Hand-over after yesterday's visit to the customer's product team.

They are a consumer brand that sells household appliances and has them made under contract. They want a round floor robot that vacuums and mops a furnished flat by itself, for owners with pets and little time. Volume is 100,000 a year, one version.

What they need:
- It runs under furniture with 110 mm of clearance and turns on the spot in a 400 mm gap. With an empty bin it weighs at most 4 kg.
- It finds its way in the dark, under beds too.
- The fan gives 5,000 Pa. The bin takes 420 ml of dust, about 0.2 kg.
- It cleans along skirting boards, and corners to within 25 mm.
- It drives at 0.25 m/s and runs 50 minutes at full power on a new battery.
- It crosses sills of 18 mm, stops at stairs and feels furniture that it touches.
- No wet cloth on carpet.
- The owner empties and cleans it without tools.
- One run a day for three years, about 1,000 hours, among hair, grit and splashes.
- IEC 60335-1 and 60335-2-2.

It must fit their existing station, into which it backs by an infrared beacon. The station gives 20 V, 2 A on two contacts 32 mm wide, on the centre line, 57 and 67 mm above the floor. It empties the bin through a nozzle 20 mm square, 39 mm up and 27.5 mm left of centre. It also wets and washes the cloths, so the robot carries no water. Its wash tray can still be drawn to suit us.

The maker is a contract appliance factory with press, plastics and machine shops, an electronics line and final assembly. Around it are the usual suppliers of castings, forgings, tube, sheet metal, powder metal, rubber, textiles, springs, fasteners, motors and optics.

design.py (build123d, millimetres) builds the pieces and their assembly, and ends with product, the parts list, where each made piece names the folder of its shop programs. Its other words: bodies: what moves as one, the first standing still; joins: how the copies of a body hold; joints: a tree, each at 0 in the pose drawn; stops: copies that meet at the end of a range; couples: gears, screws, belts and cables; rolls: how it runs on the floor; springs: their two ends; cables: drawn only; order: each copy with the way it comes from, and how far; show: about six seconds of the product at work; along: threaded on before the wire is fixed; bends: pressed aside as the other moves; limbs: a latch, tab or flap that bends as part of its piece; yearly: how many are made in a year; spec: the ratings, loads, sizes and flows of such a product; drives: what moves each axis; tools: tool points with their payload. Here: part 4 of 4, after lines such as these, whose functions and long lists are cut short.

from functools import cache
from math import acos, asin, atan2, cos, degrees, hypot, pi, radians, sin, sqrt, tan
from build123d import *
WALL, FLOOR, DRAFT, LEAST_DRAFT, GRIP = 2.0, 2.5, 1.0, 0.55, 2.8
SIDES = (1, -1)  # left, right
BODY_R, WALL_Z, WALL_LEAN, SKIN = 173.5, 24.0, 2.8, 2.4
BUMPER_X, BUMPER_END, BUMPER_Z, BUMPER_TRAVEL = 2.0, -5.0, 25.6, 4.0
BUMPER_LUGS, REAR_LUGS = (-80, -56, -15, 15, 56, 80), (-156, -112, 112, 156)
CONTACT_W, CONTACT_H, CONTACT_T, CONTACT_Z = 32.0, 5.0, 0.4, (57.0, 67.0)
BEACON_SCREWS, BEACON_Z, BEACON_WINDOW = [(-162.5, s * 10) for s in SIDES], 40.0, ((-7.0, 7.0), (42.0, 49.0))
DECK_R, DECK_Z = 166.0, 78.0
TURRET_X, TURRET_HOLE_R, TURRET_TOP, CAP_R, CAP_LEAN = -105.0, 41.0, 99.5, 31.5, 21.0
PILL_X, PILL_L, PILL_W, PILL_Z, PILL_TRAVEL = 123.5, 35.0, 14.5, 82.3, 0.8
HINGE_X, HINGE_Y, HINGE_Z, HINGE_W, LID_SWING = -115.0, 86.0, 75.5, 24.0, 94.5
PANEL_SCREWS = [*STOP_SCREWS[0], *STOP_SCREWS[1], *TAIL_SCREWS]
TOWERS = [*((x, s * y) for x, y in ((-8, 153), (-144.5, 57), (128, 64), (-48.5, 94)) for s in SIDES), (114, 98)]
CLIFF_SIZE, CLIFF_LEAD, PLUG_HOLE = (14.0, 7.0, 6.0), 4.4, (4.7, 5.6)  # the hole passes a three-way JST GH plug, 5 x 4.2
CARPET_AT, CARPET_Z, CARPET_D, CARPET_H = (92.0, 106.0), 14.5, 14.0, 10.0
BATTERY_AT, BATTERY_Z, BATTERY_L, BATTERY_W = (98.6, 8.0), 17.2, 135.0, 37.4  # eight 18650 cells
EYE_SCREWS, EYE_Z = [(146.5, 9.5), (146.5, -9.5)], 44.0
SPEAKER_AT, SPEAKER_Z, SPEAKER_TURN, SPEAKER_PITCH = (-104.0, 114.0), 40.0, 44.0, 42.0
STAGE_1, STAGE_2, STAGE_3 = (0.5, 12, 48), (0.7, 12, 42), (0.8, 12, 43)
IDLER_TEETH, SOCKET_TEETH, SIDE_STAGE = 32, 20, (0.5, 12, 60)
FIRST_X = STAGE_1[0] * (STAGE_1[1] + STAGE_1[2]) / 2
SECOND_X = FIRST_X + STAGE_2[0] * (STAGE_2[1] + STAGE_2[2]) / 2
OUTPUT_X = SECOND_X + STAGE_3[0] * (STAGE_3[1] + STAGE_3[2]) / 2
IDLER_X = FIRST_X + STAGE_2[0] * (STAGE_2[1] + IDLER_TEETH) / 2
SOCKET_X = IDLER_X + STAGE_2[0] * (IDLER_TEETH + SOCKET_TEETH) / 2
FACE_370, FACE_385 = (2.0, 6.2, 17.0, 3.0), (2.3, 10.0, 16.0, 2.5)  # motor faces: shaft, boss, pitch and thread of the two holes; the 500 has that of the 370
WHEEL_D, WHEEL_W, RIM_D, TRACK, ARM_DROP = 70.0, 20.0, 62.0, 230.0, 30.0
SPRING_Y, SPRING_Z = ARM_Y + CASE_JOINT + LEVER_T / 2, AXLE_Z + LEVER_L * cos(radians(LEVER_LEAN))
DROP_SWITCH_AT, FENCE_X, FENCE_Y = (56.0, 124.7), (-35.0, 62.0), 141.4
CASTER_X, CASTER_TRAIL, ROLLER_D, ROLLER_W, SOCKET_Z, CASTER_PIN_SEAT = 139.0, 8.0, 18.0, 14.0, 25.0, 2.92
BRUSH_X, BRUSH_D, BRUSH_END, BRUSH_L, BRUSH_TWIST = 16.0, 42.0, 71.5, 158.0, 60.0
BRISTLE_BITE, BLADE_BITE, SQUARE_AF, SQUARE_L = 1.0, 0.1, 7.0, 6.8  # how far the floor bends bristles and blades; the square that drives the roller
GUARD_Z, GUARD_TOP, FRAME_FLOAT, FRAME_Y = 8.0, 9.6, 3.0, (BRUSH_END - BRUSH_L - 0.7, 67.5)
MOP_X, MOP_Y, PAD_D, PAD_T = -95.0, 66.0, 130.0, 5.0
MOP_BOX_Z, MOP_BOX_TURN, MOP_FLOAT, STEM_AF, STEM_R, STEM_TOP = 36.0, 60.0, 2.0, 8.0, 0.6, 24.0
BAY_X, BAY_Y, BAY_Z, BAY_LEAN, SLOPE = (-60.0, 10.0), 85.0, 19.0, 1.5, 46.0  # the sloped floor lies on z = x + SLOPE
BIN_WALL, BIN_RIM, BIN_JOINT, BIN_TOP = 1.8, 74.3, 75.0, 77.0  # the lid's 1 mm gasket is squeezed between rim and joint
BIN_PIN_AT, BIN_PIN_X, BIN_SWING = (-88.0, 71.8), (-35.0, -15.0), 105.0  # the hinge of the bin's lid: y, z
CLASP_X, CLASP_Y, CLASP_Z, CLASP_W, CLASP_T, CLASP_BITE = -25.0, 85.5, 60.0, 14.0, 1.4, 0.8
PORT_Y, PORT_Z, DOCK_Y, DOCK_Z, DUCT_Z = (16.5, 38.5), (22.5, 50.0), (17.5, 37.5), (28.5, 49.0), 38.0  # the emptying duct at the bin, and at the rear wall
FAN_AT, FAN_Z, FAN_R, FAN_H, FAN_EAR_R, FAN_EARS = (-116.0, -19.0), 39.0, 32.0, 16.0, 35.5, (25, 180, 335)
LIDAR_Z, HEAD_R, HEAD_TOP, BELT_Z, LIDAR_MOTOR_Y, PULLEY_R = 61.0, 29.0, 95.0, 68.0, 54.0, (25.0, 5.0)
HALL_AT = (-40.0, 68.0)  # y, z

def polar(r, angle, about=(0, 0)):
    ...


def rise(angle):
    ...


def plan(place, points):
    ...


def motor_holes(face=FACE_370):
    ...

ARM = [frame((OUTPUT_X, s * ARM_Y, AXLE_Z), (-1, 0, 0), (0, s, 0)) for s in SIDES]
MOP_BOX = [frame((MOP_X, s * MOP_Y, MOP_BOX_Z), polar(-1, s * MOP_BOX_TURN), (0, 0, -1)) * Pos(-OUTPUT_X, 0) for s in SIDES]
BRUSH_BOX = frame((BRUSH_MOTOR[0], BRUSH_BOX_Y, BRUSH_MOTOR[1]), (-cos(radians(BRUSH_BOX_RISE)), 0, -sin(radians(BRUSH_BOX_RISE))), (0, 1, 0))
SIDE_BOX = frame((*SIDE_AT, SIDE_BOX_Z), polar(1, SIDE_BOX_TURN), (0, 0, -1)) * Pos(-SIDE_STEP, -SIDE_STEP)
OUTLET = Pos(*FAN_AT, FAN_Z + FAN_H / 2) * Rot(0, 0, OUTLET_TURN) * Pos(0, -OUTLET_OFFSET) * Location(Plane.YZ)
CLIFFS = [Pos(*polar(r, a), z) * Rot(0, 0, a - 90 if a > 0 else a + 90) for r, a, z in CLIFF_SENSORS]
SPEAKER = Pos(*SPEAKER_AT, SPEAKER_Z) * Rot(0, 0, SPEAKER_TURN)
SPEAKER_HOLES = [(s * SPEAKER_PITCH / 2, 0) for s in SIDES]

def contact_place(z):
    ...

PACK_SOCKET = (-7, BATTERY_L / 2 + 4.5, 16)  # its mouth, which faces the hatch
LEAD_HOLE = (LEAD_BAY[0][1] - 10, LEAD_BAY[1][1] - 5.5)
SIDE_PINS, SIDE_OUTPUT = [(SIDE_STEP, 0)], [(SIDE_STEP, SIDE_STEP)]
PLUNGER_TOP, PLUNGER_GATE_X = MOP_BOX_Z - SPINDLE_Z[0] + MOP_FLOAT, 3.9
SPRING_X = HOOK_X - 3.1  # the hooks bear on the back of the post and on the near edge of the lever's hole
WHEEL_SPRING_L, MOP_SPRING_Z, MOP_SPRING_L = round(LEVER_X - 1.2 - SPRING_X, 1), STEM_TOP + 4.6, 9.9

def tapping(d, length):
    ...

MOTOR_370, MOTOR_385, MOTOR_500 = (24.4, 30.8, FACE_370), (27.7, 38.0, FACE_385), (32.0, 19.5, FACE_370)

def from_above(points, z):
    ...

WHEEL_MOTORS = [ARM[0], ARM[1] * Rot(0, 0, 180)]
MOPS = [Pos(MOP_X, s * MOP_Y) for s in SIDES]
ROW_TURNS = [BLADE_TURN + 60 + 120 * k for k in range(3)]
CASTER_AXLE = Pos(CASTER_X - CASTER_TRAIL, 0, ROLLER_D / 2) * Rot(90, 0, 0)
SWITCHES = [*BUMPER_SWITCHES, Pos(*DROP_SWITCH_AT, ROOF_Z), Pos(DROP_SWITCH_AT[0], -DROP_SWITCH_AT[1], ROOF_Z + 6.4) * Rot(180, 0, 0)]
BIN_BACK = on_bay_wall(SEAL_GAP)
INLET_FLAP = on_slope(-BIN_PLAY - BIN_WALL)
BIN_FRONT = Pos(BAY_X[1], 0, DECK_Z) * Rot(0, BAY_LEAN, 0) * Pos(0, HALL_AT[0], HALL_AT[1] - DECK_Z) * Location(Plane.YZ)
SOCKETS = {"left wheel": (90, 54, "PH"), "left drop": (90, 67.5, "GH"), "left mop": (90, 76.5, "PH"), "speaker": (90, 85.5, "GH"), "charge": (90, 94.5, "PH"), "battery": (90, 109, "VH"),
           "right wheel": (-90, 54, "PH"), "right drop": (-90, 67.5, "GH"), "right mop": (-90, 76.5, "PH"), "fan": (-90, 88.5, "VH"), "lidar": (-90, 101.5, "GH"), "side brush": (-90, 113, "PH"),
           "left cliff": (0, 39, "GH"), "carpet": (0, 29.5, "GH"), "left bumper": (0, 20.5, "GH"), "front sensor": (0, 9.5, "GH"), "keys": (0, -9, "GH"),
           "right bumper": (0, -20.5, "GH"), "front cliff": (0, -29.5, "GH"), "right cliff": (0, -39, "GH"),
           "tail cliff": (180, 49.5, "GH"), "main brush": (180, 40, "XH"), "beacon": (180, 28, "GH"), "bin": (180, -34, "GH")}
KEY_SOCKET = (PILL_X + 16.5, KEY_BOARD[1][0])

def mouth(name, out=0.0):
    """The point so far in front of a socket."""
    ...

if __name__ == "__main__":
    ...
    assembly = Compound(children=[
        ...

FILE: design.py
        *[p * tapping(2.2, 6.5) for p in from_above(EYE_SCREWS, EYE_Z + WALL) + from_above(plan(SPEAKER, SPEAKER_HOLES), SPEAKER_Z + WALL) + from_above(BEACON_SCREWS, BEACON_Z + WALL)],  # Unit screw
        *[p * Pos(0, 0, PLUNGER_TOP + 0.5) * tapping(2.2, 6.5) for p in MOPS],  # Plunger screw
    ])


# The product
def made(name, material, finish, **more):
    return {name: {"folder": name.lower().replace(" ", "_"), "material": material, "finish": finish, **more}}


def bought(name, what, material=None, finish=None, grams=None, **more):
    given = {"material": material, "finish": finish, "grams": grams}
    return {name: {"bought": what, **{key: value for key, value in given.items() if value}, **more}}


def some(name, *numbers):
    return [f"{name}-{n}" for n in numbers]


def run(name, first, count):
    return some(name, *range(first, first + count))


def point(place, x=0.0, y=0.0, z=0.0):
    return [round(v, 3) for v in (place * Pos(x, y, z)).position]


def axis_of(place):
    return [round(b - a, 3) for a, b in zip(point(place), point(place, z=1))]


def hinge(name, on, where, axis, **more):
    return {"name": name, "type": "hinge", "on": on, "moves": name, "at": list(where), "axis": list(axis), **more}


def slide(name, on, where, axis, span, **more):
    return {"name": name, "type": "slide", "on": on, "moves": name, "at": list(where), "axis": list(axis), "range": span, **more}


def put(copies, way=None, travel=40, **more):
    return {"put": [copies] if isinstance(copies, str) else copies, **({"from": list(way), "travel": travel} if way else {}), **more}


def group(name, *steps):
    return {"group": name, "steps": list(steps)}


def back(way):
    return [-v for v in way]


UP, DOWN, AHEAD, BEHIND, LEFT, RIGHT = [0, 0, 1], [0, 0, -1], [1, 0, 0], [-1, 0, 0], [0, 1, 0], [0, -1, 0]
HANDS = ("left", "right")
SHELL, BLACK, GEAR, GREY, STEEL = "#45454a plastic", "#1d1d1f plastic", "#ecebe4 plastic", "#77797d plastic", "zinc steel"
MOTOR_THREADS, BRUSH_THREADS = ([{"male": False, "d": face[3], "pitch": pitch, "from": [x, y, 0], "to": [x, y, -3.5]} for x, y in motor_holes(face)] for face, pitch in ((FACE_370, 0.5), (FACE_385, 0.45)))
WHEEL_MOTOR = "DC motor 370, 14.4 V 2 W 4500 rpm, knurled shaft, with 8-pole Hall encoder"
MOP_MOTOR = "DC motor 370, 14.4 V 5 W 9000 rpm, knurled shaft"
BRUSH_MOTOR_NAME = "DC motor 385, 14.4 V 12 W 8700 rpm, knurled shaft"
SIDE_MOTOR = "DC motor 500, 14.4 V 1.5 W 4500 rpm, knurled shaft"
FAN = "brushless fan motor with impeller, spiral case and driver, 14.4 V 66 W 25000 rpm 5000 Pa"
LIDAR = "lidar unit 360 degrees, 5 V 2 W, with motor and belt"
SWITCH = "subminiature lever microswitch 30 V 0.1 A"

pieces = {}
for entry in [
    made("Chassis", "PC-ABS", "#303033 plastic"), made("Upper shell", "ABS", "#3a3a3e plastic"), made("Rear wall", "ABS", SHELL), made("Bumper", "ABS", SHELL),
    made("Rub strip", "rubber EPDM", "#424347 rubber"), made("Window", "PC", "#070708 plastic"), made("Bumper retainer", "ABS", SHELL), made("Lid", "ABS", "#55565a plastic"),
    made("Lid hinge", "ABS", BLACK), made("Rear panel", "ABS", "#55565a plastic"), made("Turret guard", "PC-ABS", "#55565a plastic"), made("Button", "PC", "#3a3a3e plastic"),
    made("Key pad", "rubber EPDM", "grey rubber"), made("Key board", "FR4", "green"), made("Main board", "FR4", "green"), made("Battery cover", "ABS V0", "#303033 plastic"), made("Battery pad", "foam", "black foam"),
    *(made(name, "ABS", BLACK) for name in ("Arm case", "Left arm cover", "Right arm cover", "Left wheel housing", "Right wheel housing", "Mop case", "Mop cover", "Brush case", "Brush cover",
                                             "Side cover", "Wheel", "Intake duct", "Exhaust duct", "Emptying duct")),
    *(made(name, "acetal (POM)", GEAR) for name in ("First gear", "Wheel gear", "Mop spindle", "Socket gear", "Side gear")),
    *(made(name, "PA6", "#e2dcc6 plastic") for name in ("Second gear", "Idler gear", "Side shaft", "Mop plunger")),
    *(made(name, "alloy steel 42CrMo4", "grey steel") for name in ("Motor pinion", "Brush pinion")),
    made("Wheel axle", "cold-heading steel C10C", STEEL), made("Caster stem", "cold-heading steel C10C", STEEL),
    made("Side case", "acetal (POM)", BLACK), made("Tyre", "TPE", "black rubber"), made("Caster fork", "PA6", BLACK), made("Caster roller", "acetal (POM)", BLACK),
    made("Wheel spring", "stainless steel 304", "stainless steel"), made("Mop spring", "stainless steel 304", "stainless steel"),
    made("Pad holder", "ABS", GREY), made("Hook tape", "fabric", "black fabric"), made("Mop pad", "fabric", "#f1efe8 fabric"),
    made("Roller core", "ABS", GREY), made("Roller sleeve", "rubber NR", "#5a5c60 rubber"), made("Roller cap", "acetal (POM)", GREY),
    made("Brush guard", "ABS", "#303033 plastic"), made("Brush frame", "ABS", BLACK), made("Frame lip", "rubber EPDM", "black rubber"),
    made("Side brush", "TPU", "#34373b plastic"), made("Felt washer", "felt", "grey felt"),
    made("Bin", "ABS", "clear"), made("Bin lid", "ABS", "clear"), made("Inlet flap", "rubber EPDM", "grey rubber", flexible=True), made("Emptying flap", "rubber EPDM", "grey rubber", flexible=True),
    *(made(name, "foam", "black foam") for name in ("Bin gasket", "Lid gasket", "Inlet gasket", "Duct gasket", "Fan gasket")),
    made("Bumper spring", "stainless spring steel 301", "stainless steel", flexible=True), made("Charging contact", "phosphor bronze", "nickel", flexible=True),
    bought("Wheel motor", WHEEL_MOTOR, "steel", STEEL, 36, threads=MOTOR_THREADS), bought("Wheel rotor", WHEEL_MOTOR, "steel", "copper", 16),
    bought("Encoder board", WHEEL_MOTOR, "FR4", "green", 2), bought("Encoder disc", WHEEL_MOTOR, "ferrite", "black", 1),
    bought("Mop motor", MOP_MOTOR, "steel", STEEL, 36, threads=MOTOR_THREADS), bought("Mop rotor", MOP_MOTOR, "steel", "copper", 16),
    bought("Brush motor", BRUSH_MOTOR_NAME, "steel", STEEL, 56, threads=BRUSH_THREADS), bought("Brush rotor", BRUSH_MOTOR_NAME, "steel", "copper", 26),
    bought("Side motor", SIDE_MOTOR, "steel", STEEL, 32, threads=MOTOR_THREADS), bought("Side rotor", SIDE_MOTOR, "steel", "copper", 13),
    bought("Fan housing", FAN, "PBT-GF30", BLACK, 110), bought("Fan impeller", FAN, "PBT-GF30", GREY, 25),
    bought("Lidar base", LIDAR, "PC", BLACK, 65), bought("Lidar head", LIDAR, "PC", "#3d4048 plastic", 78), bought("Lidar motor", LIDAR, "steel", STEEL, 20),
    bought("Lidar pulley", LIDAR, "acetal (POM)", BLACK, 0.8), bought("Lidar belt", LIDAR, "rubber", "black rubber", 1),
    bought("Battery", "lithium-ion battery pack 4S2P 14.4 V 6800 mAh with protection board, thermistor and socket", "PVC", "#2458b8 plastic", 425),
    bought("Microswitch", SWITCH, "PBT-GF30", BLACK, 1.6), *(bought(f"{name} lever", SWITCH, "stainless spring steel 301", "stainless steel", 0.2, flexible=True) for name in ("Bumper", "Drop")),
    bought("Key switch", "tactile switch 5.1 x 5.1 x 2.5, 2.5 N, 24 V 50 mA", "PBT-GF30", BLACK, 0.1),
    bought("Cliff sensor", "infrared reflex cliff sensor 3.3 V 0.05 W", "PC", "#101012 plastic", 2), bought("Carpet sensor", "ultrasonic carpet sensor 3.3 V 0.1 W", "aluminium", GREY, 5),
    bought("Front sensor", "infrared distance sensor with beacon receivers, 3.3 V 0.2 W", "PC", "#101012 plastic", 9), bought("Hall switch", "Hall sensor module 3.3 V 0.01 W", "PC", BLACK, 1),
    bought("Beacon receiver", "twin infrared beacon receiver module 3.3 V 0.01 W", "PC", "#101012 plastic", 2), bought("Speaker", "box speaker 34 x 20, 8 ohm 1 W", "ABS", BLACK, 12),
    bought("Filter", "pleated HEPA filter cartridge 80 x 38 x 10 in a soft frame, with pull tab", "rubber", "white plastic", 12),
    bought("Mesh", "nylon mesh screen in its frame, 80 x 38", "PA6", GREY, 2),
    bought("Tuft", "nylon bristle tuft", "PA6", "#0c0c0d plastic", 0.3, flexible=True), bought("Bristle row", "nylon bristle strip 8 x 149", "PA6", "#0c0c0d plastic", 3),
    bought("Long bush", "sintered bronze bush 6 x 9 x 7", "sintered bronze", "bronze"), bought("Short bush", "sintered bronze bush 4 x 7 x 4", "sintered bronze", "bronze"),
    bought("Socket bush", "sintered bronze bush 12 x 15 x 4", "sintered bronze", "bronze"), bought("Mop seal", "shaft lip seal 12 x 18 x 3, NBR", "rubber NBR", "black rubber", 1),
    *(bought(f"Mop bearing {race}", "BEARING 6801") for race in ("inner", "outer")), *(bought(f"Roller bearing {race}", "BEARING 6800") for race in ("inner", "outer")),
    bought("Gear pin", "ISO2338 2x14"), bought("Caster pin", "ISO2338 3x20"), bought("Bin pin", "ISO2338 2x20"), bought("Keeper", "ISO2338 5x8"), bought("Caster clip", "DIN6799 4"), bought("Plunger washer", "ISO7089 M2.5"),
    bought("Mop magnet", "MAGNET 6x3"), bought("Catch magnet", "MAGNET 6x2"), bought("Bin magnet", "MAGNET 6x2"),
    bought("Motor screw", "ISO7045 M3x5"), bought("Brush motor screw", "ISO7045 M2.5x5"),  # with a patch of thread locker
    *(bought(f"{name} screw", "TAPPING 2.9x9.5") for name in ("Housing", "Mop drive", "Brush drive", "Duct", "Fan", "Shell")),
    *(bought(f"{name} screw", "TAPPING 2.2x6.5") for name in ("Panel", "Key board", "Rear wall", "Retainer", "Hatch", "Spring", "Unit", "Plunger", "Board")),
    bought("Case screw", "TAPPING 2.2x9.5"),
    *(bought(f"{name} screw", "TAPPING 2.9x13") for name in ("Side drive", "Lidar")), bought("Switch screw", "TAPPING 2.2x13"),
]:
    pieces.update(entry)

bodies = {"frame": ["Chassis-1"]}
joins, joints, couples, stops, springs, drives, bench = [], [], [], [], [], [], []


def gear_train(name, on, box, axis, shafts):
    """Bodies, hinges and couples of one gearbox. Each shaft: its name, place, copies, and the teeth by which it meets the shaft before."""
    for k, (shaft, where, copies, ratio) in enumerate(shafts):
        bodies[shaft] = copies
        joints.append(hinge(shaft, on, point(box, *where), axis))
        if k:
            couples.append({"follows": shaft, "drive": shafts[k - 1][0], "ratio": -ratio[0] / ratio[1], "between": [copies[0], shafts[k - 1][2][0]]})


def motor_in_case(n, case, unit, pins, way, gear="Motor pinion", screws="Motor screw"):
    """The first steps of every gearbox."""
    joins.extend([[f"{gear}-{n}", unit[1], "press"], *([pin, case, "press"] for pin in pins)])
    return [put(case), put(pins, way, 20), put(unit, back(way), 45), put(run(screws, 2 * n - 1, 2), way, 20), put(f"{gear}-{n}", way, 20)]


def three_stages(name, n, output, rotor_copies):
    return [(name, (OUTPUT_X,), output, None), (f"{name} second gear", (SECOND_X,), [f"Second gear-{n}"], STAGE_3[:0:-1]),
            (f"{name} first gear", (FIRST_X,), [f"First gear-{n}"], STAGE_2[:0:-1]), (f"{name} rotor", (0,), [f"Motor pinion-{n}", *rotor_copies], STAGE_1[:0:-1])]


for n, (hand, s, box) in enumerate(zip(HANDS, SIDES, ARM), 1):
    arm, wheel, out = f"{hand} arm", f"{hand} wheel", [0, s, 0]
    case, cover, housing = f"Arm case-{n}", f"{hand.title()} arm cover-1", f"{hand.title()} wheel housing-1"
    unit = [f"{name}-{n}" for name in ("Wheel motor", "Wheel rotor", "Encoder board", "Encoder disc")]
    pins, screws = run("Gear pin", 2 * n - 1, 2), run("Case screw", 4 * n - 3, 4)
    bodies[arm] = [case, cover, unit[0], unit[2], f"Long bush-{n}", f"Short bush-{n}", *pins, *screws, *run("Motor screw", 2 * n - 1, 2)]
    joints.append(hinge(arm, "frame", point(box), RIGHT, range=[0, ARM_DROP], lifted=True))
    stops += [{"joint": arm, "at": 0, "between": [cover, housing]}, {"joint": arm, "at": ARM_DROP, "between": [cover, housing]}]
    springs.append({"copy": f"Wheel spring-{n}", "from": ["frame", [SPRING_X, s * SPRING_Y, SPRING_Z]], "to": [arm, [SPRING_X + WHEEL_SPRING_L, s * SPRING_Y, SPRING_Z]]})
    gear_train(wheel, arm, box, LEFT, three_stages(wheel, n, [f"{name}-{n}" for name in ("Wheel gear", "Wheel axle", "Wheel", "Tyre")], [unit[1], unit[3]]))
    joins += [[f"Long bush-{n}", case, "press"], [f"Short bush-{n}", cover, "press"], [f"Wheel axle-{n}", f"Wheel-{n}", "press"], [f"Wheel axle-{n}", f"Wheel gear-{n}", "press"], [f"Tyre-{n}", f"Wheel-{n}", "overmould"]]
    drives.append({"joint": wheel, "by": unit[:2], "rated": 0.12, "peak": 0.6, "speed": 480})
    bench += [group(wheel, put(f"Wheel-{n}"), put(f"Tyre-{n}", out, 25), put(f"Wheel axle-{n}", back(out))),
              group(f"{arm} cover", put(cover), put(f"Short bush-{n}", back(out), 15)),
              group(arm, *motor_in_case(n, case, unit, pins, out), put(f"Long bush-{n}", out, 25), put(f"@{wheel}", back(out), 50), put(f"Wheel gear-{n}", out, 20),
                    put(f"First gear-{n}", out, 20), put(f"Second gear-{n}", out, 20), put(f"@{arm} cover", out, 20), put(screws, out, 20))]

for k, (hand, s, box) in enumerate(zip(HANDS, SIDES, MOP_BOX), 1):
    n, mop, sprung = k + 2, f"{hand} mop", f"{hand} mop float"
    case, cover, spindle, plunger, holder = (f"{name}-{k}" for name in ("Mop case", "Mop cover", "Mop spindle", "Mop plunger", "Pad holder"))
    unit, pins = [f"Mop motor-{k}", f"Mop rotor-{k}"], run("Gear pin", 2 * n - 1, 2)
    upper, lower = ([f"Mop bearing {race}-{2 * k - i}" for race in ("inner", "outer")] for i in (1, 0))
    gear_train(mop, "frame", box, UP, three_stages(mop, n, [spindle, upper[0], lower[0], f"Mop spring-{k}"], unit[1:]))
    bodies[sprung] = [plunger, holder, *(f"{name}-{k}" for name in ("Mop magnet", "Plunger washer", "Plunger screw", "Keeper", "Hook tape", "Mop pad"))]
    joints.append(slide(sprung, mop, (MOP_X, s * MOP_Y, STEM_TOP), UP, [-MOP_FLOAT, MOP_FLOAT], lifted=True))
    stops += [{"joint": sprung, "at": -MOP_FLOAT, "between": [f"Plunger washer-{k}", spindle]}, {"joint": sprung, "at": MOP_FLOAT, "between": [holder, spindle]}]
    springs.append({"copy": f"Mop spring-{k}", "from": [sprung, [MOP_X, s * MOP_Y, MOP_SPRING_Z]], "to": [mop, [MOP_X, s * MOP_Y, MOP_SPRING_Z + MOP_SPRING_L]]})
    joins += [[upper[0], spindle, "press"], [lower[0], spindle, "press"], [upper[1], case, "press"], [lower[1], cover, "press"], [f"Mop seal-{k}", cover, "press"], [f"Mop magnet-{k}", plunger, "glue"],
              [f"Keeper-{k}", holder, "glue"], [f"Keeper-{k}", f"Mop magnet-{k}", "magnet"], [f"Hook tape-{k}", holder, "glue"],
              [f"Mop pad-{k}", f"Hook tape-{k}", "glue"]]  # the pad's loops cling to the hooks, and peel off for washing
    drives.append({"joint": mop, "by": unit, "rated": 0.16, "peak": 0.5, "speed": 1070})
    bench += [group(f"{mop} plunger", put(plunger), put(f"Mop magnet-{k}", DOWN, 10), put(f"Mop spring-{k}", UP, 20)),
              group(f"{mop} spindle", put(spindle), put(f"@{mop} plunger", DOWN), put(f"Plunger washer-{k}", UP, 10), put(f"Plunger screw-{k}", UP, 15)),
              group(f"{mop} cover", put(cover), put(lower, UP, 20), put(f"Mop seal-{k}", DOWN, 10)),
              group(f"{mop} drive", *motor_in_case(n, case, unit, pins, DOWN), put(upper, DOWN, 25), put(f"@{mop} spindle", DOWN), put(f"First gear-{n}", DOWN, 20), put(f"Second gear-{n}", DOWN, 25),
                    put(f"@{mop} cover", DOWN, 25), put(run("Case screw", 4 * n - 3, 4), DOWN, 20)),
              group(f"{mop} disc", put(holder), put(f"Keeper-{k}", UP, 15), put(f"Hook tape-{k}", DOWN, 10), put(f"Mop pad-{k}", DOWN, 10))]

ROLLER_BEARING = ["Roller bearing inner-1", "Roller bearing outer-1"]
gear_train("main brush", "frame", BRUSH_BOX, LEFT, [
    ("main brush", (SOCKET_X,), ["Socket gear-1", "Roller core-1", "Roller sleeve-1", *run("Bristle row", 1, 3), ROLLER_BEARING[1]], None),
    ("brush idler", (IDLER_X,), ["Idler gear-1"], (SOCKET_TEETH, IDLER_TEETH)), ("brush first gear", (FIRST_X,), ["First gear-5"], (IDLER_TEETH, STAGE_2[1])),
    ("brush rotor", (0,), ["Brush pinion-1", "Brush rotor-1"], STAGE_1[:0:-1])])
gear_train("side brush", "frame", SIDE_BOX, UP, [
    ("side brush", SIDE_OUTPUT[0], ["Side shaft-1", "Side brush-1", *run("Tuft", 1, 3)], None),
    ("side gear", SIDE_PINS[0], ["Side gear-1"], SIDE_STAGE[:0:-1]), ("side rotor", (0,), ["Motor pinion-5", "Side rotor-1"], SIDE_STAGE[:0:-1])])
BIN_LIFT, CLASP_LIFT = 62, 5
LIDAR_UNIT = [f"Lidar {name}-1" for name in ("base", "head", "motor", "pulley", "belt")]
bodies.update({
    "fan": ["Fan impeller-1"], "lidar": ["Lidar head-1"], "lidar rotor": ["Lidar pulley-1"],
    "caster": ["Caster fork-1", "Caster stem-1", "Caster clip-1", "Caster pin-1"], "caster roller": ["Caster roller-1"],
    "bumper": ["Bumper-1", "Rub strip-1", "Window-1", "Bumper retainer-1", *run("Retainer screw", 1, len(BUMPER_LUGS))],
    "lid": ["Lid-1", "Lid hinge-1", "Lid hinge-2", "Catch magnet-1"], "button": ["Button-1", "Key pad-1"], "brush frame": ["Brush frame-1", "Frame lip-1"],
    "bin": [f"{name}-1" for name in ("Bin", "Bin pin", "Filter", "Mesh", "Bin gasket", "Emptying flap", "Inlet flap", "Bin magnet")], "bin lid": ["Bin lid-1", "Lid gasket-1"]})
joints += [hinge("fan", "frame", (*FAN_AT, FAN_Z), UP), hinge("lidar", "frame", (TURRET_X, 0, BELT_Z), UP), hinge("lidar rotor", "frame", (TURRET_X, LIDAR_MOTOR_Y, BELT_Z), UP),
           hinge("caster", "frame", (CASTER_X, 0, SOCKET_Z), UP), hinge("caster roller", "caster", point(CASTER_AXLE), LEFT),
           slide("bumper", "frame", (BUMPER_X, 0, BUMPER_Z), BEHIND, [0, BUMPER_TRAVEL]),  # it also sways across, up the V of each peg's window, and a glancing knock moves one end only
           hinge("lid", "frame", (HINGE_X, 0, HINGE_Z), RIGHT, range=[0, LID_SWING], holds_by="hand"),  # two magnets keep it shut, and its weight keeps it open
           slide("button", "frame", (PILL_X, 0, DECK_Z), DOWN, [0, PILL_TRAVEL], holds_by="hand"),  # it also rocks onto either key, and the keys' domes lift it
           slide("brush frame", "frame", (BRUSH_X, 0, GUARD_TOP), UP, [0, FRAME_FLOAT], holds_by="load"),
           slide("bin", "frame", (-22, 0, BAY_Z), UP, [0, BIN_LIFT], comes_out=True, holds_by="hand", after={"lid": LID_SWING}),  # the gasket's friction and the shut lid keep it down
           hinge("bin lid", "bin", (CLASP_X, *BIN_PIN_AT), AHEAD, range=[0, BIN_SWING], holds_by=["Bin lid-1", "Bin-1"], after={"lid": LID_SWING, "bin": BIN_LIFT, "bin clasp": CLASP_LIFT})]
couples.append({"follows": "lidar rotor", "drive": "lidar", "between": ["Lidar pulley-1", "Lidar head-1"], "belt": "Lidar belt-1"})
stops += [{"joint": joint, "at": end, "between": pair} for joint, end, pair in [
    ("bumper", 0, ["Bumper retainer-1", "Chassis-1"]), ("bumper", BUMPER_TRAVEL, ["Bumper retainer-1", "Chassis-1"]),
    ("lid", 0, ["Lid-1", "Upper shell-1"]), *(("lid", LID_SWING, [h, "Rear panel-1"]) for h in run("Lid hinge", 1, 2)),
    ("bin lid", 0, ["Lid gasket-1", "Bin-1"]), ("bin lid", BIN_SWING, ["Bin lid-1", "Bin-1"]),
    ("button", 0, ["Button-1", "Upper shell-1"]), ("button", PILL_TRAVEL, ["Button-1", "Key board-1"]),
    ("brush frame", 0, ["Brush frame-1", "Brush guard-1"]), ("brush frame", FRAME_FLOAT, ["Brush frame-1", "Chassis-1"]), ("bin", 0, ["Bin-1", "Upper shell-1"])]]

drives += [{"joint": "main brush", "by": ["Brush motor-1", "Brush rotor-1"], "rated": 0.06, "peak": 0.25, "speed": 7800},
           {"joint": "side brush", "by": ["Side motor-1", "Side rotor-1"], "rated": 0.03, "peak": 0.12, "speed": 1070},
           {"joint": "fan", "by": ["Fan housing-1", "Fan impeller-1"], "rated": 0.02, "peak": 0.028, "speed": 150000},
           {"joint": "lidar", "by": ["Lidar motor-1", "Lidar pulley-1"], "rated": 0.004, "peak": 0.01, "speed": 1800}]
joins += [["Rub strip-1", "Bumper-1", "glue"], ["Window-1", "Bumper-1", "glue"], *([h, "Lid-1", "weld"] for h in run("Lid hinge", 1, 2)), ["Catch magnet-1", "Lid-1", "glue"], ["Catch magnet-2", "Upper shell-1", "glue"],
          ["Key pad-1", "Button-1", "glue"], *([key, "Key board-1", "solder"] for key in run("Key switch", 1, 2)), ["Battery pad-1", "Battery cover-1", "glue"],
          ["Caster stem-1", "Caster fork-1", "press"], ["Caster pin-1", "Caster fork-1", "snap"], ["Socket bush-1", "Brush case-1", "press"], ["Short bush-3", "Brush cover-1", "press"],
          ["Roller sleeve-1", "Roller core-1", "glue"], *([row, "Roller sleeve-1", "glue"] for row in run("Bristle row", 1, 3)),
          [ROLLER_BEARING[0], "Roller cap-1", "press"], [ROLLER_BEARING[1], "Roller core-1", "press"], ["Brush guard-1", "Chassis-1", "snap"], ["Frame lip-1", "Brush frame-1", "glue"],
          ["Long bush-3", "Side cover-1", "press"], ["Side brush-1", "Side shaft-1", "snap"], ["Felt washer-1", "Side cover-1", "glue"], *(["Side brush-1", tuft, "overmould"] for tuft in run("Tuft", 1, 3)),
          ["Bin pin-1", "Bin-1", "press"], ["Lid gasket-1", "Bin lid-1", "glue"], ["Filter-1", "Bin-1", "press"], ["Mesh-1", "Filter-1", "press"], *([f"{name}-1", "Bin-1", "glue"] for name in ("Bin gasket", "Emptying flap", "Inlet flap", "Bin magnet")),
          ["Hall switch-1", "Upper shell-1", "glue"], ["Inlet gasket-1", "Chassis-1", "glue"], ["Duct gasket-1", "Upper shell-1", "glue"], ["Fan gasket-1", "Intake duct-1", "glue"], ["Exhaust duct-1", "Fan housing-1", "glue"],
          *([sensor, "Chassis-1", "glue"] for sensor in (*run("Cliff sensor", 1, 4), "Carpet sensor-1")), *([contact, "Rear wall-1", "snap"] for contact in run("Charging contact", 1, 2))]

bench += [
    group("brush cover", put("Brush cover-1"), put("Short bush-3", RIGHT, 15)),
    group("brush drive", *motor_in_case(1, "Brush case-1", ["Brush motor-1", "Brush rotor-1"], run("Gear pin", 9, 2), LEFT, "Brush pinion", "Brush motor screw"), put("Socket bush-1", LEFT, 20), put("First gear-5", LEFT, 20),
          put("Socket gear-1", LEFT, 20), put("Idler gear-1", LEFT, 20), put("@brush cover", LEFT, 20), put(run("Case screw", 17, 3), LEFT, 20)),
    group("side cover", put("Side cover-1"), put("Long bush-3", UP, 20), put("Felt washer-1", DOWN, 10)),
    group("side drive", *motor_in_case(5, "Side case-1", ["Side motor-1", "Side rotor-1"], ["Gear pin-11"], DOWN), put("Side gear-1", DOWN, 20), put("Side shaft-1", DOWN, 20), put("@side cover", DOWN, 30)),
    group("caster roller", put("Caster roller-1"), put("Caster pin-1", LEFT, 30)),
    group("caster", put("Caster fork-1"), put("Caster stem-1", DOWN), put("@caster roller", DOWN, 25)),
    group("roller", put("Roller core-1"), put("Roller sleeve-1", LEFT, 175), *(put(f"Bristle row-{n}", (cos(radians(turn)), 0, sin(radians(turn))), 25) for n, turn in enumerate(ROW_TURNS, 1)),
          put(ROLLER_BEARING, RIGHT, 15), put("Roller cap-1", RIGHT, 15)),
    group("brush frame", put("Brush frame-1"), put("Frame lip-1", DOWN, 15)),
    group("guard", put("Brush guard-1"), put("@brush frame", UP, 30)),
    group("side brush", put(run("Tuft", 1, 3)), put("Side brush-1", UP, 20)),
    group("battery cover", put("Battery cover-1"), put("Battery pad-1", UP, 10)),
    group("filter", put("Filter-1"), put("Mesh-1", axis_of(BIN_BACK), 10)),
    group("bin lid", put("Bin lid-1"), put("Lid gasket-1", DOWN, 20)),
    group("bin", put("Bin-1"), put("Inlet flap-1", UP, 60), put("Bin magnet-1", UP, 20), put("@bin lid", UP, 25), put("Bin pin-1", BEHIND, 25),
          put("@filter", back(axis_of(BIN_BACK)), 20), put("Emptying flap-1", BEHIND, 10), put("Bin gasket-1", BEHIND, 10)),
    group("lid", put("Lid-1"), put(run("Lid hinge", 1, 2), DOWN, 20), put("Catch magnet-1", DOWN, 10)),
    group("button", put("Button-1"), put("Key pad-1", DOWN, 10)),
    group("key board", put("Key board-1"), put(run("Key switch", 1, 2), UP, 10)),
    group("top", put("Upper shell-1"), put("Duct gasket-1", BEHIND, 10), put("Hall switch-1", AHEAD, 10), put("Catch magnet-2", UP, 10), put("Turret guard-1", UP, 15), put(LIDAR_UNIT, DOWN, 85),
          put(run("Lidar screw", 1, 4), UP, 30), put("@button", DOWN, 20), put("@key board", DOWN, 15), put(run("Key board screw", 1, 2), DOWN, 15), put("@bin", UP, 85),
          put("@lid", UP, 45), put("Rear panel-1", UP, 30), put(run("Panel screw", 1, len(PANEL_SCREWS)), DOWN, 30)),
    group("rear wall", put("Rear wall-1"), put(run("Charging contact", 1, 2), back(point(Rot(0, WALL_LEAN, 0), 1)), 15)),
    group("bumper", put("Bumper-1"), put("Window-1", BEHIND, 15), put("Rub strip-1", UP, 70))]

SWITCH_UNITS = [[f"Microswitch-{n}", lever] for n, lever in enumerate(run("Bumper lever", 1, 2) + run("Drop lever", 1, 2), 1)]
order = [*bench, put("Chassis-1"), put([*run("Cliff sensor", 1, 4), "Carpet sensor-1"], DOWN, 20), put("@caster", DOWN), put("Caster clip-1", BEHIND, 10), put("Inlet gasket-1", UP, 30),
         put("@left arm", UP, 80), put("@right arm", UP, 80), put(["Left wheel housing-1", "Right wheel housing-1"], UP, 45), put(run("Housing screw", 1, 6), UP), put(run("Wheel spring", 1, 2), UP, 20),
         put("@left mop drive", UP, 70), put("@right mop drive", UP, 70), put(run("Mop drive screw", 1, 4), UP), put("@side drive", UP, 70), put(run("Side drive screw", 1, 3), UP),
         put("@brush drive", UP, 70), put(run("Brush drive screw", 1, 2), UP, 30),
         put("Intake duct-1", UP, 55), put("Emptying duct-1", UP, 55), put(run("Duct screw", 1, 5), UP, 50), put("Fan gasket-1", UP), put(["Fan housing-1", "Fan impeller-1"], UP), put(run("Fan screw", 1, 3), UP),
         put("Exhaust duct-1", axis_of(OUTLET), 130), put(["Front sensor-1", "Speaker-1", "Beacon receiver-1"], UP), put(run("Unit screw", 1, 6), UP),
         *(put(unit, UP) for unit in SWITCH_UNITS), put(run("Switch screw", 1, 8), UP), put(run("Bumper spring", 1, 2), UP), put(run("Spring screw", 1, 4), UP),
         put("Main board-1", UP, 20), put(run("Board screw", 1, 4), UP, 20), put("@top", UP, 70), put(run("Shell screw", 1, len(TOWERS)), DOWN, 75),
         put("@rear wall", BEHIND, 170), put(run("Rear wall screw", 1, 4), DOWN, 25), put("@bumper", AHEAD, 180), put("Bumper retainer-1", DOWN, 30), put(run("Retainer screw", 1, 6), DOWN, 25),
         put("Battery-1", DOWN, 60), put("@battery cover", DOWN, 20), put(run("Hatch screw", 1, 4), DOWN, 25),
         {"put": ["@roller"], "path": [[0, -SQUARE_L - 0.2, 0], [0, 0, -50]]}, put("@guard", DOWN, 30), put("@side brush", DOWN, 20), put("@left mop disc", DOWN, 30), put("@right mop disc", DOWN, 30)]


# Electrics
# VBAT 14.4 V (16.6 V full), 7.1 A running and 13.2 A if all drives stall at once, from the pack by leads of 0.8 mm2 in thin ETFE, through its protection board and the 10 A fuse of the main board.
# The dock gives 20 V 2 A through the contacts: to the charger, which a timer ends, and through a diode to the logic, so that the charger sees the pack alone.
# VSYS, from pack or dock through a switch that the power key or the dock closes and the controller holds; when it lets go, the robot draws 30 uA.
# +5V 1.5 A, for lidar and amplifier, and +3V3 1.2 A, for navigation computer, controller, gyro, encoders and sensors: a step-down converter each, from VSYS.
# VMOT, for all drives, from VBAT through a switch that opens at the stop key, and when the watchdog resets the controller.
# Wheel motors: an H-bridge each, which limits them to 0.6 A; their Hall encoders: interrupt inputs; cables "left wheel", "right wheel".
# Mop motors (1.8 A), main brush (2.5 A), side brush (0.6 A): a resetting fuse, a low-side MOSFET, a freewheel diode and a shunt each; wire pairs "left mop", "right mop", "main brush", "side brush".
# Fan (4.6 A): its own driver, on VMOT with PWM and speed lines; cable "fan", of 0.5 mm2 in thin ETFE, soldered to the driver. Lidar: +5V, serial line to the navigation computer and motor PWM; cable "lidar". Speaker: the amplifier; cable "speaker".
# Wheel-drop and bumper switches, cliff, carpet, front, beacon and bin sensors, keys: controller inputs, each by the cable of its name. No axis has a brake.
# The controller also stops every drive at a dropped wheel or a stall; its firmware is no part of this design.
LANE_Y, LANE_X, PLUG_Z = FENCE_Y + 2.6, (68.0, -47.0), mouth("bin")[2]
PAIR = ((1, "red rubber"), (-1, "black rubber"))
WITH_SIGNAL = (*PAIR, (0, "grey rubber"))  # the grey one holds a unit's signal lines


def cable(d, finish, *corners, last="frame"):
    """A lead along straight runs, with a bend of 3.3 diameters at each corner."""
    points = [Vector(c) for c in corners]
    ways = [(b - a).normalized() for a, b in zip(points, points[1:])]
    through = [(points[0], ways[0])]
    for corner, before, after in zip(points[1:], ways, ways[1:]):
        reach = 3.3 * d * rise(before.get_angle(after) / 2)
        through += [(corner - before * reach, before), (corner + after * reach, after)]
    through.append((points[-1], ways[-1]))
    listed = lambda v: [round(k, 3) for k in v]
    cables.append({"d": d, "finish": finish, "through": [[last if p is points[-1] else "frame", listed(p), listed(way)] for p, way in through]})


def bundle(wires, d, *corners, **ends):
    """Wires that run side by side."""
    for k, colour in wires:
        cable(d, colour, *([v + 0.75 * k * d for v in corner] for corner in corners), **ends)


def pin(name, out=0.0, k=0):
    """The mouth of a socket, k mm to one side."""
    x, y, z = mouth(name, out)
    return (x, y + k, z) if SOCKETS[name][0] % 180 == 0 else (x + k, y, z)


def lane(name, side, z, k=0):
    """From a socket round the outside of a wheel housing."""
    x = pin(name, 0, k)[0]
    return [pin(name, 0, k), pin(name, 5, k), (x, side * 76, z), (x, side * (124 + k), z), (LANE_X[0] + k / 2, side * (LANE_Y + 0.7 * k), z)]


def drop(where, z):
    return [(*where[:2], z), tuple(where)]


cables = []
for hand, s, motor_place, mop_box, cliff, bumper_switch, drop_switch in zip(HANDS, SIDES, WHEEL_MOTORS, MOP_BOX, CLIFFS, SWITCHES, SWITCHES[2:]):
    bundle(WITH_SIGNAL, 1.2, pin(f"{hand} wheel"), pin(f"{hand} wheel", 5), *drop(point(motor_place, 0, 11, -MOTOR_370[1] - 2.6), PLUG_Z + 3), last=f"{hand} arm")
    bundle(WITH_SIGNAL, 0.8, pin(f"{hand} cliff"), pin(f"{hand} cliff", 6.5), (138.5, s * 72, 58), (110, s * 88.5, 58.5), *drop(point(cliff, CLIFF_LEAD, 0, CLIFF_SIZE[2]), 58.5))
    for k, colour in PAIR:
        tag = point(drop_switch, 4.4 + 3.6 * k, -6, 3.2)
        cable(1.0, colour, pin(f"{hand} drop", 0, 0.6 * k), pin(f"{hand} drop", 42, 0.6 * k), (tag[0], s * 110, tag[2]), tag)
        tag = point(bumper_switch, s * (4.4 + 3.6 * k), -5.2, 4.4)
        cable(1.0, colour, pin(f"{hand} bumper", 0, 0.6 * s * k), pin(f"{hand} bumper", 14.5 - 0.6 * k, 0.6 * s * k), (146.5 - 0.6 * k, s * (62 - 3 * k), PLUG_Z), *drop(tag, PLUG_Z))
        tag = point(mop_box, k * (MOTOR_370[0] / 2 - 3), 0, -MOTOR_370[1] - 2.2)
        cable(1.2, colour, *lane(f"{hand} mop", s, tag[2], k), (-54 - 4 * k, s * (LANE_Y + 0.7 * k), tag[2]), (tag[0], s * 129, tag[2]), tag)
for (k, colour), z in zip(PAIR, CONTACT_Z):
    hanging = ((122, PLUG_Z), (134, PLUG_Z), (143 - k / 2, PLUG_Z), (144 - k / 2, 31 - k), (151 + k / 2, 31 - k), (152 + k / 2, PLUG_Z - 2), (165, z))  # the loop lets the rear wall stand off while they are plugged in
    round_the_back = [(*polar(165.5 + 0.7 * k, a), height) for a, height in hanging]
    cable(1.2, colour, *lane("charge", 1, PLUG_Z - 1, k), (-78, LANE_Y + 0.7 * k, PLUG_Z - 1), *round_the_back, point(contact_place(z), 5.4, CONTACT_W / 2 - 1.3))
    tag = point(BRUSH_BOX, k * (MOTOR_385[0] / 2 - 3), 0, -MOTOR_385[1] - 1.6)
    cable(1.2, colour, pin("main brush", 0, -k), pin("main brush", 8 - k, -k), (32 + k, 28 + k, 52), (tag[0], 28 + k, tag[2]), tag)
    tag = point(SIDE_BOX, k * (MOTOR_500[0] / 2 - 3), 0, -MOTOR_500[1] - 2.2)
    cable(1.2, colour, pin("side brush", 0, k), pin("side brush", 5, k), (113 + k, -75 - 3 * k, tag[2]), (tag[0] + 7, -75 - 3 * k, tag[2]), tag)
bundle(PAIR, 0.8, *lane("speaker", 1, 66.5), (-66, LANE_Y, 66.5), *drop(point(SPEAKER, 15.7, 0, 9), 60))
for name, d, z, turn, end in (("fan", 1.3, 67.0, -76, (FAN_AT[0], FAN_AT[1] - 17, FAN_Z + FAN_H + 3.2)), ("lidar", 1.0, 71.3, -72, (TURRET_X - 3, -39, LIDAR_Z + 1.8))):
    bundle(WITH_SIGNAL, d, *lane(name, -1, z), (LANE_X[1], -LANE_Y, z), (LANE_X[1], -108, z), (-62.5, -94, z), (turn, -94, z), (turn, -70, z), (end[0], end[1] - 14, end[2]), end)
pack = point(Pos(*BATTERY_AT, BATTERY_Z), *PACK_SOCKET)
for k, colour in WITH_SIGNAL:  # the loop lies in the lead bay, and lets the pack come out of its hatch to be unplugged
    x, y = LEAD_HOLE[0] + 6.5, pack[1] + 1.5 + 2 * k
    cable(1.6, colour, pin("battery", 0, 3.96 * k), pin("battery", 7, 3.96 * k), (x + 2 * k, y - 9, PLUG_Z), (x, y, PLUG_Z), (x, y, 20), (pack[0], y, 20), (pack[0], y, pack[2]))
bundle(WITH_SIGNAL, 0.8, pin("carpet"), pin("carpet", 10), (142, 72, 62), (110, 91, 61.5), *drop((*CARPET_AT, CARPET_Z + CARPET_H), 61.5))
bundle(WITH_SIGNAL, 0.8, pin("front cliff"), pin("front cliff", 5), (137, -29.5, 33), (137, -18, 33), (158, -18, 33), *drop(point(CLIFFS[2], CLIFF_LEAD, 0, CLIFF_SIZE[2]), 33))
bundle(WITH_SIGNAL, 0.8, pin("front sensor"), pin("front sensor", 5), (147, 9.5, 56), (152, 9.5, 56))
bundle(WITH_SIGNAL, 0.8, pin("beacon"), pin("beacon", 12), (28, 97.5, PLUG_Z), (-30, 97.5, 66.5), (-54, 101, 66.5), (-66, 88, 62), (-66, 27, 56), (-150, 27, 56), *drop((BEACON_SCREWS[0][0], 0, BEACON_WINDOW[1][1]), 56))
bundle(WITH_SIGNAL, 0.8, pin("tail cliff"), pin("tail cliff", 9), (31, 97.5, PLUG_Z + 2.7), (-30, 97.5, 69.2), (-54, 101, 69.2), (-66, 88, 64.7), (-66, 27, 58.7), (-150, 27, 58.7),
       (-153.5, 4.4, 58.7), (-153.5, 4.4, 33), *drop(point(CLIFFS[3], CLIFF_LEAD, 0, CLIFF_SIZE[2]), 33))  # above the beacon's lead
# Service loops of 160 and 220 mm: these two are plugged in while the top is held clear. The lidar's lead lifts out of its lane.
bundle(WITH_SIGNAL, 0.8, pin("keys"), pin("keys", 19.5), (151.5, -24, 70), (141, -76, 70), (134.5, -76, 70), (134.5, -31, 70), (KEY_SOCKET[0], -23, 67.5), (*KEY_SOCKET, 67.5))
bundle(WITH_SIGNAL, 0.8, pin("bin"), pin("bin", 6), (34, 18, PLUG_Z), (27, 18, 60), (27, -78, 60), (21, -78, HALL_AT[1]), (21, *HALL_AT), point(BIN_FRONT, 0, 0, WALL + 3))

CLEANING = {"lidar": 1, "fan": 4, "main brush": 3, "side brush": 1.5, "left mop": 1, "right mop": -1}
product = {
    "name": "Robot vacuum and mop", "yearly": 100000, "pieces": pieces, "bodies": bodies, "joins": joins, "joints": joints, "couples": couples, "stops": stops, "springs": springs, "drives": drives,
    "bends": [*([leaf, "Bumper-1"] for leaf in (*run("Bumper spring", 1, 2), *run("Bumper lever", 1, 2))), ["Drop lever-1", "Left arm cover-1"], ["Drop lever-2", "Right arm cover-1"],
              *([tuft, other] for tuft in run("Tuft", 1, 3) for other in ("Tyre-2", "Arm case-2", "Right arm cover-1"))],
    "limbs": [{"name": "inlet flap", "of": "Inlet flap-1", "box": [[-11, -33, -1], [12.5, 33, 2]], "at": point(INLET_FLAP, 12.5, 0, 0.5), "axis": LEFT, "range": [0, 60]},
              {"name": "emptying flap", "of": "Emptying flap-1", "box": [[PORT_Y[0], PORT_Z[0], -1], [PORT_Y[1], PORT_Z[1] - 1.5, 2]], "at": point(BIN_BACK, sum(PORT_Y) / 2, PORT_Z[1] - 1.5, -0.5), "axis": LEFT, "range": [0, 60]},
              {"name": "bin clasp", "of": "Bin lid-1", "box": [[CLASP_X - CLASP_W, CLASP_Y - 1.05, CLASP_Z - 5], [CLASP_X + CLASP_W, CLASP_Y + 3, BIN_JOINT - 0.5]],
               "at": [CLASP_X, CLASP_Y + CLASP_T / 2, BIN_JOINT - 0.5], "axis": AHEAD, "range": [0, CLASP_LIFT]}],
    "rolls": {"along": AHEAD, "wheels": [["left wheel", "Tyre-1"], ["right wheel", "Tyre-2"], ["caster roller", "Caster roller-1"]]},
    "tools": [{"on": "Bin-1", "at": [-25, 0, 45], "payload_kg": 0.2}],
    "cables": cables, "order": order,
    "show": [{"move": {"button": PILL_TRAVEL}, "seconds": 0.2}, {"move": {"button": 0}, "seconds": 0.2},
             {"move": {"roll": 300, **{joint: 720 * turns for joint, turns in CLEANING.items()}}, "seconds": 2.6, "steady": True},
             {"move": {"bumper": BUMPER_TRAVEL}, "seconds": 0.2},
             {"move": {"roll": 150, "bumper": 0, **{joint: 1080 * turns for joint, turns in CLEANING.items()}}, "seconds": 1.3, "steady": True},
             {"move": {"lid": LID_SWING}, "seconds": 1}, {"move": {"bin": BIN_LIFT}, "seconds": 0.8},
             {"move": {"bin clasp": CLASP_LIFT}, "seconds": 0.2}, {"move": {"bin lid": BIN_SWING}, "seconds": 0.8}],
    "spec": {"size": [350, 350, 100], "volts": 14.4, "grams": 3400,
             "flows": [{"of": "air", "bar": 0.05, "in": [-2, 0, 38], "out": point(OUTLET, 0, 3, 108), "open": {"inlet flap": 60}}]},
}
